We sell to club racers and want our own bare frame kit for a 5 inch racing quadcopter. The owner adds motors, electronics, camera and battery. We are a small sheet-routing shop.

1. Volume is 2,000 kits a year at a factory cost of 25 euros or less. Tooling may cost 1,000 euros in all. One person assembles.
2. Motors stand 190 mm apart on the diagonal and turn 127 mm propellers. Leave at least 5 mm between neighbouring discs. Seen from above, nothing standing on the frame may enter a disc.
3. The frame weighs 95 g or less with its screws and is no more than 75 mm high.
4. Motors are 28 mm across, with M3 screws on 16 and 19 mm circles. Smaller ones use M2 on 12 mm. Shaft ends need 7 mm clear.
5. At 10 N thrust, a motor seat may rise 0.5 mm against the hub.
6. The finished craft weighs 550 g. The frame must take a 100 N crash load on any motor seat, or on top, with a factor of three on strength.
7. Boards are 36 mm square, with M3 holes on a 30.5 mm square, stacked 15 mm high.
8. The flight camera is 28 mm wide and 26 mm high, and ends 6 mm behind its pivots, which need 3 mm holes. Its lens is 15 mm across and reaches 20 mm forward. It must tilt from 10 to 40 degrees up, with the lens guarded.
9. The battery, and an action camera that pulls 8 N in hard turns, are held by 16 mm straps. The video aerial has a 1/4-36 socket.
10. The camera mount must have no play that can be felt, despite motor shake.
11. The owner reaches the camera, or the boards, by removing five frame screws or fewer, all with one key.
12. Use is outdoors, including landings in wet grass.

The designer's answer:

**Where the propellers leave room**

The propellers settle the plan first. With a 190 mm diagonal, a square layout puts neighbouring motors 190/√2 = 134.4 mm apart, so 127 mm discs pass with 7.4 mm between them. A stretched layout makes one pair of sides shorter, and 5 mm of gap needs 132 mm, so there is almost nothing to give away. I choose a true X, with each motor 95 mm from the centre.

Each disc comes within 31.5 mm of the hub's centre. A guard plate 16 mm off the centreline can run only about 29 mm forward or back before it enters a disc. A 36 mm board already uses 18 mm of that. If the camera sits in front of the boards, its pivot is at least 24 mm forward and its lens ends at 44 mm, so side guards would be in the propellers. The camera therefore goes above the boards, in a pod on its own deck.

**The arms: weight against a crash**

Thrust is mild and the crash governs. The worst section of an arm is about 21 mm from the centre, where a board hole and an upright's hole lie side by side. The plate is 24.9 mm wide there, less two 3.2 mm holes, which leaves 18.5 mm. The lever to the motor is 73.6 mm.

At 4 mm thick, 100 N gives 7,360 N mm / (18.5 × 4²/6) = 149 MPa. Over the full width, without holes, it would be 111 MPa. Woven carbon-epoxy sheet has about 700 MPa in bending along its fibres, a factor of 4.7. At 3 mm the stress is 265 MPa and the factor 2.6, which fails. At 5 mm the base gains 13 g, which brings the kit to about 94 g and leaves no room for thick sheet. So it is 4 mm.

Stiffness settles material and fibre direction. With a mean width of 20 mm, I = 107 mm⁴, and 10 N lifts the motor by 10 × 73.6³/(3 × 60,000 × 107) = 0.21 mm. On the bias the sheet has only about 18 GPa, and the lift would be 0.7 mm. Glass laminate at 20 GPa gives 0.6 mm. An aluminium base of this shape weighs about 90 g by itself. I use 0/90 woven carbon and lay the arms along x and y, which turns the hub and nose 45 degrees to the fibres.

Separate, replaceable arms are tempting for racers. They need clamp plates at the hub: two of 45 × 41 × 2 mm add 11 g, and eight more screws add about 5 g. That breaks the mass limit, so the base is one piece, and a broken arm means a new base.

The arm tapers from 25.6 mm at the hub's centre to 17 mm at the neck. The pad is 27.8 mm across, with low lobes out to 30.8 mm. Radial slots at 45 degrees to the arm take M3 screws on 16 to 19 mm, and narrower inner ends take M2 on 12 mm. The shaft hole is 8 mm. That leaves a web of only 0.9 mm between it and the M2 slots, which stays open: if a trial cut chips it, the hole must shrink to 7 mm, for a web of 1.4 mm.

**The bay and the deck**

Four 5 mm posts stand on a 42 × 18 mm pattern. Along the nose they leave 37 mm between faces for the 36 mm board. They are 20 mm long. The side plates' lugs hang 3 mm below the deck, so 17 mm stays free for the 15 mm stack. Posts of 30 mm would make the frame 76 mm high.

Two slots of 20 × 2 mm in the hub take the battery strap, which crosses the 12 mm centre hole. Motor leads are taped along the arms. The deck has a 12 × 8 mm window behind and an arrow-shaped opening in front for leads into the pod.

**A pod from flat sheet**

A moulded pod would save pieces, but its mould alone exceeds 1,000 euros. Flat plates need no tool beyond the router, so the pod is two identical side plates and a sloping roof, joined by three bought cross posts and tabs.

The camera pivot is 14.8 mm above the deck. The case's rear corner swings on √(13² + 6²) = 14.3 mm, so it clears the deck by 0.5 mm. Two of the cross posts stand in front, below and above the lens. A 15 mm lens passes between them from about 4 to 45 degrees. The plates' round nose reaches more than 23 mm from the pivot, past the 20 mm lens.

The roof is 1.5 mm thick. Its window leaves 12 mm of width at mid-span, so 100 N over 28.2 mm gives 705 N mm / (12 × 1.5²/6) = 157 MPa, a factor of 4.5. With 1 mm sheet it would be 353 MPa, a factor of 2. The two remaining strips end at the tabs.

The roof's middle lies 10.6 mm behind the deck's, so the 2 mm deck takes about 43 N at each rear shoulder of the side plates and 7 N at each front one. A shoulder bears 8.5 mm from an upright. At the rear, the section through the upright's hole has 9.9 mm of material, and sees 43 × 8.5/(9.9 × 2²/6) = 55 MPa. That bending runs at 45 degrees to the deck's fibres, where woven sheet holds only about 110 MPa, so the factor is 2 and fails. Before the kit is sold, the deck must be cut from the base's 4 mm sheet, with side plates and deck screws to suit, which brings the factor to almost 8.

**Getting rid of rattle**

If deck, roof and cross posts were all 28 mm wide, a post 0.05 mm long and a seat cut 0.05 mm narrow would leave the deck loose. I make the seats 28.2 mm and the posts 28 mm, so the screws spring the side plates onto deck and roof. With both errors against me, 0.1 mm of squeeze remains. I estimate about 100 N a side on the deck and 130 N on the roof, still to be tested. An M3 screw at 0.6 N m pulls roughly 0.6/(0.2 × 0.003) = 1,000 N, enough to close it.

The mortises are 0.05 mm higher than the sheet, which must be measured lot by lot. A router leaves a radius in inside corners, so the joint corners get round reliefs. Tab tips have 0.3 mm lead-ins.

**Cutting, buying, assembling**

All plates are routed from cured sheet, each in one set-up. Posts are bought knurled aluminium standoffs, tapped M3 and anodised. All 14 screws are M3 button heads with a 2 mm hexagon: 10 mm long through the base, 6 mm through the deck and 8 mm through the sides. Medium thread lock holds them against the shake.

The uprights go on the deck first, because the rear cross post later covers two of their screws. The cross posts then go on the right side plate, which lies flat while roof, deck and left plate are added from above. Last, the pod is screwed to the base from below. For the camera, three frame screws and the camera's own screw on that side release the left plate. For the boards, four base screws free the whole pod.

**Check against the brief**

1. Cost: not costed. Routing without moulds, one side plate for both sides, and bought posts and screws serve it. Sheet, routing, bought parts and labour must be priced against 25 euros before release, and the assembly nest against 1,000. One person's two hands do for every step.
2. Propellers: met by the frame itself. The discs are 7.4 mm apart. The side plates' tails are the closest standing part, 1.9 mm outside a disc in plan.
3. Mass and height: met. The pieces add up to about 81 g, or 85 g with the 4 mm deck, which leaves 10 g for thick sheet. Height is 66.4 mm over the base screw heads, or 68.4 mm with that deck, of 75 mm allowed.
4. Motor seats: met. The slots take M3 on 16 to 19 mm and M2 on 12 mm, and the shaft has 8 mm for the 7 needed.
5. Stiffness: met by calculation, 0.21 mm against 0.5 mm.
6. Crash: not shown on a motor seat. The factor of 4.7 leaves out the stress peak at the holes' edges, and can lose only a third to it. Drilled sheet must be bent to breaking, and the arm widened there if it falls below three. Missed on the middle of the roof: the roof itself has 4.5, but the 2 mm deck below it only 2. The side plates' edges stand above the roof; a blow on one near its tail puts about 100 × (15 + 23)/30 = 127 N on one rear shoulder. Even the 4 mm deck then has only 2.7, so it must also be widened round the rear uprights. A blow sideways on the pod is not calculated and is to be tested.
7. Boards: met, with 0.5 mm at each end and 2 mm above the stack. Carbon conducts, so they need insulating posts.
8. Camera: met, but tight: 0.5 mm over the deck, and about as much below the action camera's strap, which must lie flat under the roof. A case 28 mm high would not tilt freely.
9. Straps and aerial: met. The slots are at least 18 mm long, and the aerial hole is 6.5 mm. The 8 N pull loads roof and deck a twelfth as much as the crash. It faces sideways, so the aerial needs an elbow: a long straight one would reach over a propeller.
10. Play: to be tested. It depends on the post length and the measured sheet.
11. Access: met, with three and four frame screws and one 2 mm key.
12. Wet grass: missed with the blackened steel screws. Blackening hardly stops rust, so they must change to stainless steel. Wet carbon also corrodes aluminium, so the posts' ends need sealing.

design.py (build123d, millimetres) builds the pieces and their assembly, and ends with product, the parts list, where each made piece names the folder of its shop programs. Its other words: bodies: what moves as one, the first standing still; joints: a tree, each at 0 in the pose drawn; after: joints that move first; order: each copy with the way it comes from, and how far; show: about six seconds of the product at work; comes_out: pulls right out; carries: the load of its use; yearly: how many are made in a year; spec: the ratings, loads, sizes and flows of such a product.

FILE: design.py
"""190: the carbon frame kit of a 5 inch racing quadcopter, with its raised camera pod.

The kit is sold bare: motors, boards, camera and battery are the buyer's, and the frame has their seats.
The plates are routed from 3K carbon-epoxy sheet, woven 0/90 in every ply, with the fibres along each piece's x and y.
The base has its arms along x and y; the other plates have x toward the nose.
"""

from itertools import pairwise
from math import cos, pi, radians, sin, sqrt, tan

from build123d import *


heading = 135  # degrees from x to the nose

# Plates: the stock that is ordered and cut is woven carbon. The machines know no such grade, and run it under their nearest
machine_grade = "phenolic laminate"  # a setting of the machines only, never the stock: truly 3K carbon-epoxy

# Screws: ISO 7380 M3 button heads, at 0.6 N m with medium thread lock against the motors' shake; drawn as plain threads
thread_d, thread_pitch = 3, 0.5
head_d, head_h, head_rim, head_crown_d = 5.7, 1.65, 0.25, 2.6
socket_af, socket_depth = 2, 1.1
tip_chamfer = 0.35
base_screw_length = 10  # four of them, up through the base
deck_screw_length, pod_screw_length = 6, 8
clearance_d = 3.2

# Posts: bought round standoffs with a diamond knurl, tapped M3 at both ends
post_d, post_chamfer = 5, 0.2
knurl_teeth, knurl_depth, knurl_helix = 16, 0.1, 30
knurl_land = 0.4  # plain at each end
upright_length, cross_length = 20, 28  # ordered to 0.05 either way
upright_pitch_x, upright_pitch_y = 42, 18
tap_depth = 7.5
cross_core_depth = 9.5  # blind
upright_core_depth = upright_length / 2 + 0.5  # the two holes run into each other
core_d = thread_d - thread_pitch
drill_angle = 118
mouth_d = 3.3  # lead-in for the screw

# Base
base_t = 4
reach = 190 / 2
arm_count, first_arm = 4, 45  # degrees from the nose
arm_root_w, arm_taper = 25.6, 3.2  # width at the hub's centre, and degrees a side
neck_r = 12
pad_r, lobe_r = 13.9, 15.4
scallops = [(9, 30), (57, 111)]  # degrees from the arm's tip, on each side
scallop_flank, scallop_r = 7, 2
hub_length, hub_width, hub_r = 45, 41, 6
foot_r, foot_blend_r = 4.8, 4  # the bulge round each upright
hub_hole_d = 12
board_pitch = 30.5  # M3 on the 30.5 mm square of a 36 mm flight controller
strap_length, strap_w = 20, 2
# Motor seat: M3 on 16 and 19 mm for 22xx motors, M2 on 12 mm for 18xx motors
shaft_hole_d = 8
m3_slot_w, m3_inner_r, m3_outer_r = clearance_d, 8, 9.5
m2_slot_w, m2_inner_r = 2.2, 6
motor_screws, first_motor_screw = 4, 45

# Tab joints
# The seats of deck and roof are wider than the cross posts are long, so the pod screws spring the side plates against them:
# about 100 N a side on the deck and 130 N on the roof, and half of that with the router's 0.05 and the posts' 0.05 both against it.
squeeze = 0.2
play = 0.05  # a push fit: the mortises are cut to the thickness measured on each lot of deck and roof sheet
lead_in = 0.3  # on the corners of the tabs and notches, and along the top of each tab's tip
relief_r = 1  # lets a square corner seat where the cutter leaves a round one

# Deck
deck_t = 2
deck_length, deck_end_w, deck_side_length, deck_corner_r = 50, 20, 34, 3
deck_tab_w = 10
wire_window_x, wire_window_w, wire_window_r = -8, 8, 1.5
wire_window_length = 12
arrow_tip_x, arrow_r = 21, 1.2  # the opening for the camera's lead
arrow_back_x, arrow_w = 12, 14

# Side plate: y is the height above the deck
side_t = 2
cheek_y, cheek_r = 16.3, 23.3  # the round nose that guards the lens
peak_r, tail_r = 8, 3.5
back_lean = 26  # degrees from upright
lug_w, lug_h, lug_r = 24, 5, 2
top_post, front_post, rear_post = (5.8, 35), (16, 5.8), (-18.7, 11.7)
# The pivot takes the side bosses of an HS1177-size camera, whose two M2 screws clamp the plates on its 28 mm side pads.
# Its case, 26 high and 6 behind the bosses, swings on a radius of 14.3, clear of deck and roof; a lens of up to 15 mm tilts
# 5 to 45 degrees between the two front posts. The camera is the buyer's
pivot, pivot_d = (0, 14.8), 3
aerial, aerial_d = (-11, 10.9), 6.5  # fits an SMA socket, 1/4-36
tie_d, tie_pitch = 3, 7.9  # one hole each side of the rear post
eave = 2  # from the roof's middle plane up to the plate's edge
side_strap_at = (0, -1.8)  # along the roof and square to it: the strap passes just under the roof
roof_mortise_length = 3.2  # the round ends meet the corners of the tab

# Roof
roof_t = 1.5
roof_centre, roof_slope = (-10.6, 29), 28.5
roof_length, roof_tab_w, roof_relief_r = 30, 2, 0.75
window_length, window_w, window_r = 18, 10, 1.5
roof_strap_pitch = 20

# Worked out
seat_w = cross_length + squeeze
inside_w = cross_length + squeeze / 2  # the side plates are drawn flat, midway between the posts' ends and the seats
pod_w = inside_w + 2 * side_t
foot_x = sqrt(cheek_r**2 - cheek_y**2)
roof_tab_pitch = roof_length - roof_tab_w
deck_tips = [(0, way * pod_w / 2) for way in (1, -1)]
roof_tips = [(along * roof_tab_pitch / 2, y) for along in (1, -1) for _, y in deck_tips]
deck_mortise_w = deck_t + play
deck_mortise_at = (0, -deck_mortise_w / 2)  # its top is level with the shoulders, which stand on the deck
cross_posts = [top_post, front_post, rear_post]
uprights = [(sx * upright_pitch_x / 2, sy * upright_pitch_y / 2) for sx in (1, -1) for sy in (1, -1)]
base_z = head_h
bay_z = base_z + base_t
deck_z = bay_z + upright_length
pod_z = deck_z + deck_t


def polar(radius, angle, centre=(0, 0)):
    return (centre[0] + radius * cos(radians(angle)), centre[1] + radius * sin(radians(angle)))


def on_roof(along, up):
    """A point of the side plate, measured from the middle of the roof's edge."""
    return polar(up, roof_slope + 90, polar(along, roof_slope, roof_centre))


def nearest(sketch, points):
    """The corners of a sketch at the given points."""
    return [sketch.vertices().sort_by_distance((*point, 0))[0] for point in points]


def top_edges(part, points, z):
    """The edges of a plate's top face that pass through the given points."""
    return [part.edges().sort_by_distance((*point, z))[0] for point in points]


def quadrants(x, y):
    return [(sx * x, sy * y) for sx in (1, -1) for sy in (1, -1)]


def arm_outline():
    """One arm along x, with its scalloped motor pad."""
    motor = (reach, 0)
    rim = [(lobe_r, 0)]
    for start, end in scallops:
        rim += [(lobe_r, start), (pad_r, start + scallop_flank), (pad_r, end - scallop_flank), (lobe_r, end)]
    rim += [(lobe_r, 180)]
    with BuildSketch() as arm:
        with BuildLine():
            for (r0, a0), (r1, a1) in pairwise(rim):
                if r0 == r1:
                    CenterArc(motor, r0, a0, a1 - a0)
                else:
                    Line(polar(r0, a0, motor), polar(r1, a1, motor))
            Line(polar(*rim[-1], motor), polar(*rim[0], motor))
        make_face()
        fillet(nearest(arm, [polar(r, a, motor) for r, a in rim[1:-1]]), scallop_r)
        end_w = arm_root_w / 2 - reach * tan(radians(arm_taper))
        Polygon((0, 0), motor, (reach, end_w), (0, arm_root_w / 2), align=None)
        fillet(nearest(arm, [(reach - lobe_r, end_w)]), neck_r)
        mirror(about=Plane.XZ)
    return arm.sketch


def make_base():
    hub = Plane.XY.rotated((0, 0, heading))  # square to the nose, which puts every arm along the fibres
    with BuildPart() as base:
        with BuildSketch(hub) as plan:
            with PolarLocations(0, arm_count, first_arm):
                add(arm_outline())
            Rectangle(hub_length, hub_width)
            with Locations(uprights):
                Circle(foot_r)
            fillet(nearest(plan, quadrants(hub_width / 2 - arm_root_w / sqrt(2), hub_width / 2)), hub_r)
            fillet(nearest(plan, quadrants(hub_length / 2, upright_pitch_y / 2 - foot_r)), hub_r)
            fillet(nearest(plan, quadrants(upright_pitch_x / 2 + foot_r, upright_pitch_y / 2)), foot_blend_r)
        extrude(amount=base_t)
        with BuildSketch(hub):  # motor seats
            with PolarLocations(reach, arm_count, first_arm):
                Circle(shaft_hole_d / 2)
                with PolarLocations((m3_inner_r + m3_outer_r) / 2, motor_screws, first_motor_screw):
                    SlotCenterToCenter(m3_outer_r - m3_inner_r, m3_slot_w)
                with PolarLocations((m2_inner_r + m3_inner_r) / 2, motor_screws, first_motor_screw):
                    SlotCenterToCenter(m3_inner_r - m2_inner_r, m2_slot_w)
        extrude(amount=base_t, mode=Mode.SUBTRACT)
        with BuildSketch(hub):  # battery strap
            with GridLocations(0, board_pitch, 1, 2):
                SlotOverall(strap_length, strap_w)
        extrude(amount=base_t, mode=Mode.SUBTRACT)
        Hole(hub_hole_d / 2)
        with Locations(hub):
            with GridLocations(board_pitch, board_pitch, 2, 2):
                Hole(clearance_d / 2)
            with Locations(uprights):
                Hole(clearance_d / 2)
    return base.part


def make_deck():
    notch_w = lug_w + play
    front = [(deck_side_length / 2, -pod_w / 2), (deck_length / 2, -deck_end_w / 2), (deck_length / 2, deck_end_w / 2), (deck_side_length / 2, pod_w / 2)]
    with BuildPart() as deck:
        with BuildSketch() as plan:
            Polygon(*front, *[(-x, -y) for x, y in front], align=None)
            fillet(plan.vertices(), deck_corner_r)
            with GridLocations(0, pod_w, 1, 2):  # a notch for each side plate's lug, with a tab in its middle
                Rectangle(notch_w, pod_w - seat_w, mode=Mode.SUBTRACT)
            Rectangle(deck_tab_w, pod_w)
            chamfer(nearest(plan, quadrants(deck_tab_w / 2, pod_w / 2) + quadrants(notch_w / 2, pod_w / 2)), lead_in)
            with Locations(quadrants(notch_w / 2 - relief_r, seat_w / 2) + quadrants(deck_tab_w / 2 + relief_r, seat_w / 2)):
                Circle(relief_r, mode=Mode.SUBTRACT)
        extrude(amount=deck_t)
        chamfer(top_edges(deck, deck_tips, deck_t), lead_in)
        with BuildSketch() as openings:
            Polygon((arrow_tip_x, 0), (arrow_back_x, arrow_w / 2), (arrow_back_x, -arrow_w / 2), align=None)
            fillet(openings.vertices(), arrow_r)
            with Locations((wire_window_x, 0)):
                RectangleRounded(wire_window_length, wire_window_w, wire_window_r)
        extrude(amount=deck_t, mode=Mode.SUBTRACT)
        with Locations(uprights):
            Hole(clearance_d / 2)
    return deck.part


def make_side_plate():
    eave_line = Axis((*on_roof(0, eave), 0), (*polar(1, roof_slope), 0))
    tail = eave_line.intersect(Axis((-foot_x, 0, 0), (*polar(1, 90 + back_lean), 0)))
    with BuildPart() as side:
        with BuildSketch() as plan:
            with BuildLine():
                cheek = CenterArc((0, cheek_y), cheek_r, 0, 90, mode=Mode.PRIVATE)
                peak = IntersectingLine(tail, eave_line.direction, cheek) @ 1
                ThreePointArc(peak, (cheek_r, cheek_y), (foot_x, 0))
                Polyline((foot_x, 0), (-foot_x, 0), tail)
            make_face()
            fillet(nearest(plan, [(peak.X, peak.Y)]), peak_r)
            fillet(nearest(plan, [(tail.X, tail.Y)]), tail_r)
            Rectangle(lug_w, lug_h, align=(Align.CENTER, Align.MAX))
            fillet(plan.vertices().group_by(Axis.Y)[0], lug_r)
            with GridLocations(lug_w + 2 * relief_r, 0, 2, 1):
                Circle(relief_r, mode=Mode.SUBTRACT)
        extrude(amount=side_t)
        with BuildSketch():  # mortises for deck and roof, and the slot for an action camera's strap
            with Locations(deck_mortise_at):
                SlotCenterToCenter(deck_tab_w, deck_mortise_w)
            with Locations(on_roof(-roof_tab_pitch / 2, 0), on_roof(roof_tab_pitch / 2, 0)):
                SlotOverall(roof_mortise_length, roof_t + play, rotation=roof_slope)
            with Locations(on_roof(*side_strap_at)):
                SlotOverall(strap_length, strap_w, rotation=roof_slope)
        extrude(amount=side_t, mode=Mode.SUBTRACT)
        with Locations(cross_posts):
            Hole(clearance_d / 2)
        with Locations(pivot):
            Hole(pivot_d / 2)
        with Locations(aerial):
            Hole(aerial_d / 2)
        with Locations([polar(way * tie_pitch, 90 + back_lean, rear_post) for way in (1, -1)]):
            Hole(tie_d / 2)
    return side.part


def make_roof():
    with BuildPart() as roof:
        with BuildSketch() as plan:
            Rectangle(roof_length, seat_w)
            with GridLocations(roof_tab_pitch, 0, 2, 1):
                Rectangle(roof_tab_w, pod_w)
            chamfer([v for v in plan.vertices() if abs(v.Y) > seat_w / 2 + side_t / 2], lead_in)
            with Locations(quadrants(roof_length / 2 - roof_tab_w - roof_relief_r, seat_w / 2)):
                Circle(roof_relief_r, mode=Mode.SUBTRACT)
        extrude(amount=roof_t)
        chamfer(top_edges(roof, roof_tips, roof_t), lead_in)
        with BuildSketch():
            RectangleRounded(window_length, window_w, window_r)
            with GridLocations(0, roof_strap_pitch, 1, 2):
                SlotOverall(window_length, strap_w)
        extrude(amount=roof_t, mode=Mode.SUBTRACT)
    return roof.part


def post(length, core_depth):
    """A standoff from z = 0 to its length."""
    point = core_d / 2 / tan(radians(drill_angle / 2))
    knurl_length = length - 2 * knurl_land
    rows = round(knurl_length * 2 * knurl_teeth * tan(radians(knurl_helix)) / (pi * post_d))
    with BuildPart() as body:
        for row in range(rows + 1):  # each row of teeth stands over the gaps of the last
            with BuildSketch(Plane.XY.offset(knurl_land + knurl_length * row / rows)):
                Polygon(*[polar(post_d / 2 - knurl_depth * ((n + row) % 2), 180 * n / knurl_teeth) for n in range(2 * knurl_teeth)], align=None)
        loft(ruled=True)
        for end in (Plane.XY.offset(length), Plane.XY.rotated((180, 0, 0))):
            with BuildSketch(end):
                Circle((post_d - knurl_depth) / 2)
            extrude(amount=-knurl_land)
            chamfer(body.faces().filter_by(GeomType.PLANE).sort_by(Axis(end.origin, end.z_dir))[-1].edges(), post_chamfer)
            with Locations(end):
                CounterSinkHole(thread_d / 2, mouth_d / 2, tap_depth, counter_sink_angle=90)
                Hole(core_d / 2, core_depth)
            with Locations(end.offset(-core_depth)):
                Cone(0, core_d / 2, point, align=(Align.CENTER, Align.CENTER, Align.MAX), mode=Mode.SUBTRACT)
    return body.part


def make_upright_post():
    return post(upright_length, upright_core_depth)


def make_cross_post():
    return post(cross_length, cross_core_depth)


def button_screw(length):
    with BuildPart() as screw:
        with BuildSketch(Plane.XZ):
            with BuildLine():
                Polyline((head_crown_d / 2, head_h), (0, head_h), (0, -length), (thread_d / 2, -length), (thread_d / 2, 0), (head_d / 2, 0), (head_d / 2, head_rim))
                RadiusArc((head_crown_d / 2, head_h), (head_d / 2, head_rim), thread_d)
            make_face()
        revolve(axis=Axis.Z)
        chamfer(screw.edges().filter_by(GeomType.CIRCLE).sort_by(Axis.Z)[0], tip_chamfer)
        with BuildSketch(Plane.XY.offset(head_h)):
            RegularPolygon(socket_af / 2, 6, major_radius=False)
        extrude(amount=-socket_depth, mode=Mode.SUBTRACT)
    return screw.part


def make_pod_screw():
    return button_screw(pod_screw_length)


def make_deck_screw():
    return button_screw(deck_screw_length)


def make_base_screw():
    return button_screw(base_screw_length)


craft = Rot(0, 0, heading)


def across(point, y):
    """A place on the pod's side: point as on the side plate, y to the left of the middle. Its z points to the craft's right."""
    return craft * Pos(point[0], y, pod_z + point[1]) * Rot(90, 0, 0)


if __name__ == "__main__":
    side_plate, upright_post, cross_post = make_side_plate(), make_upright_post(), make_cross_post()
    base_screw, deck_screw, pod_screw = make_base_screw(), make_deck_screw(), make_pod_screw()
    assembly = Compound(children=[
        Pos(0, 0, base_z) * make_base(),  # Base-1
        *[craft * Pos(x, y, bay_z) * upright_post for x, y in uprights],  # Upright post
        *[craft * Pos(x, y, base_z) * Rot(180, 0, 0) * base_screw for x, y in uprights],  # Base screw
        craft * Pos(0, 0, deck_z) * make_deck(),  # Deck-1
        *[craft * Pos(x, y, pod_z) * deck_screw for x, y in uprights],  # Deck screw
        across((0, 0), -inside_w / 2) * side_plate,  # Side plate-1
        across((0, 0), pod_w / 2) * side_plate,  # Side plate-2
        *[across(point, cross_length / 2) * cross_post for point in cross_posts],  # Cross post
        craft * Pos(roof_centre[0], 0, pod_z + roof_centre[1]) * Rot(0, -roof_slope, 0) * Pos(0, 0, -roof_t / 2) * make_roof(),  # Roof-1
        *[across(point, -pod_w / 2) * pod_screw for point in cross_posts],  # Pod screw
        *[across(point, pod_w / 2) * Rot(180, 0, 0) * pod_screw for point in cross_posts],  # Pod screw
    ])

left, right = (*polar(1, heading + 90), 0), (*polar(1, heading - 90), 0)
up, down = (0, 0, 1), (0, 0, -1)
left_screws = {"top screw": "Pod screw-4", "front screw": "Pod screw-5", "rear screw": "Pod screw-6"}
knock = 100  # newtons
left_travel, right_travel = 12, pod_w
screws_out = 360 * (pod_screw_length + left_travel) / thread_pitch
screws_away = screws_out + 360 * right_travel / thread_pitch


def copies(name, *numbers):
    return [f"{name}-{n}" for n in numbers]


def carbon_sheet(thickness):
    """The stock that is ordered: 60 GPa and 700 MPa in bending along the fibres."""
    return f"carbon fibre plate woven 0/90, {thickness:g} mm"


def plate(folder, thickness):
    return {"folder": folder, "stock": carbon_sheet(thickness), "material": machine_grade, "finish": "#38393d carbon fibre"}


def standoff(length, grams):
    ends = [(0, tap_depth), (length, length - tap_depth)]
    threads = [{"male": False, "d": thread_d, "pitch": thread_pitch, "from": [0, 0, a], "to": [0, 0, b]} for a, b in ends]
    return {"bought": f"knurled aluminium round standoff M{thread_d} x {length}, female-female, outside {post_d}, anodised red",
            "material": "aluminium 6061-T6", "finish": "#d8231f anodised", "grams": grams, "threads": threads}


product = {
    "name": "190 racing quadcopter frame",
    "yearly": 2000,
    "pieces": {
        "Base": plate("base", base_t),
        "Deck": plate("deck", deck_t),
        "Side plate": plate("side_plate", side_t),
        "Roof": plate("roof", roof_t),
        "Upright post": standoff(upright_length, 0.7),
        "Cross post": standoff(cross_length, 1.1),
        "Base screw": {"bought": f"ISO7380 M3x{base_screw_length}", "finish": "blackened steel"},
        "Deck screw": {"bought": f"ISO7380 M3x{deck_screw_length}", "finish": "blackened steel"},
        "Pod screw": {"bought": f"ISO7380 M3x{pod_screw_length}", "finish": "blackened steel"},
    },
    # The kit has no driven axis. What moves in its use is the pod: with three screws out, its halves part from the deck to take the camera.
    # The boards are reached by the four base screws, which free the pod whole on its uprights; that has no joint here
    "bodies": {
        "frame": ["Base-1"],
        "right half": ["Side plate-1", "Roof-1", *copies("Cross post", 1, 2, 3), *copies("Pod screw", 1, 2, 3)],
        "left half": ["Side plate-2"],
        **{name: [copy] for name, copy in left_screws.items()},
    },
    # Each half is guided only for the 2 mm of the tabs, and is in the hand from there on
    "joints": [
        *[{"name": name, "type": "slide", "on": "frame", "moves": name, "at": tuple(across(deck_mortise_at, y).position), "axis": way,
           "range": [0, travel], "comes_out": True, "after": dict.fromkeys(left_screws, screws_away)}
          for name, y, way, travel in (("right half", -inside_w / 2, right, right_travel), ("left half", inside_w / 2, left, left_travel))],
        *[{"name": name, "type": "screw", "on": "right half", "moves": name, "at": tuple(across(point, pod_w / 2).position), "axis": left,
           "pitch": thread_pitch, "range": [0, screws_away], "comes_out": True} for name, point in zip(left_screws, cross_posts)],
    ],
    "show": [
        {"move": dict.fromkeys(left_screws, screws_out), "seconds": 1.5},
        {"move": {"left half": left_travel, "right half": right_travel, **dict.fromkeys(left_screws, screws_away)}, "seconds": 1.5},
        {"move": {"left half": 0, "right half": 0, **dict.fromkeys(left_screws, screws_out)}, "seconds": 1.5},
        {"move": dict.fromkeys(left_screws, 0), "seconds": 1.5},
    ],
    "carries": [{"on": ["Base-1"], "newtons": 4.6, "at": (0, 0, bay_z)}],  # the buyer's motors, boards and battery, centred on the hub, for a craft of 550 g
    "spec": {
        "grams": 86,
        "mates": [["Base-1", f"holes {board_pitch}"]],
        # Full thrust of a 2205 motor with a 5 inch propeller on each pad, and an action camera on the roof in a 10 g turn
        "loads": [
            *[{"on": "Base-1", "newtons": 10, "way": up, "at": (*polar(reach, 90 * k), bay_z)} for k in range(arm_count)],
            {"on": "Roof-1", "newtons": 8, "way": down},
            {"on": "Base-1", "newtons": knock, "way": up, "at": (reach, 0, base_z)},
            {"on": "Roof-1", "newtons": knock, "way": down},
        ],
    },
    # The uprights go on the deck first, since the rear cross post and the roof later stand over two of their screws
    "order": [
        {"group": "deck", "steps": [
            {"put": ["Deck-1"]},
            *[step for n in (1, 2, 3, 4) for step in (
                {"put": copies("Upright post", n), "from": down, "travel": 10},
                {"put": copies("Deck screw", n), "from": up, "travel": 20},
            )],
        ]},
        {"group": "pod", "steps": [
            {"put": ["Side plate-1"]},
            *[step for n in (1, 2, 3) for step in (
                {"put": copies("Cross post", n), "from": left, "travel": 30},
                {"put": copies("Pod screw", n), "from": right, "travel": 20},
            )],
            # From here the pod lies on its right side in a nest, and all comes straight down. The roof stands on its shoulder in two snug mortises.
            # One arm sets the deck and keeps it upright while the other lays the left plate on, which then stays by its weight for the driver.
            {"put": ["Roof-1"], "from": left, "travel": 40},
            {"put": ["@deck"], "from": left, "travel": 40},
            {"put": ["Side plate-2"], "from": left, "travel": 20},
            {"put": copies("Pod screw", 4, 5, 6), "from": left, "travel": 20},
        ]},
        {"put": ["Base-1"]},
        {"put": ["@pod"], "from": up, "travel": 20},
        {"put": copies("Base screw", 1, 2, 3, 4), "from": down, "travel": 20},
    ],
}
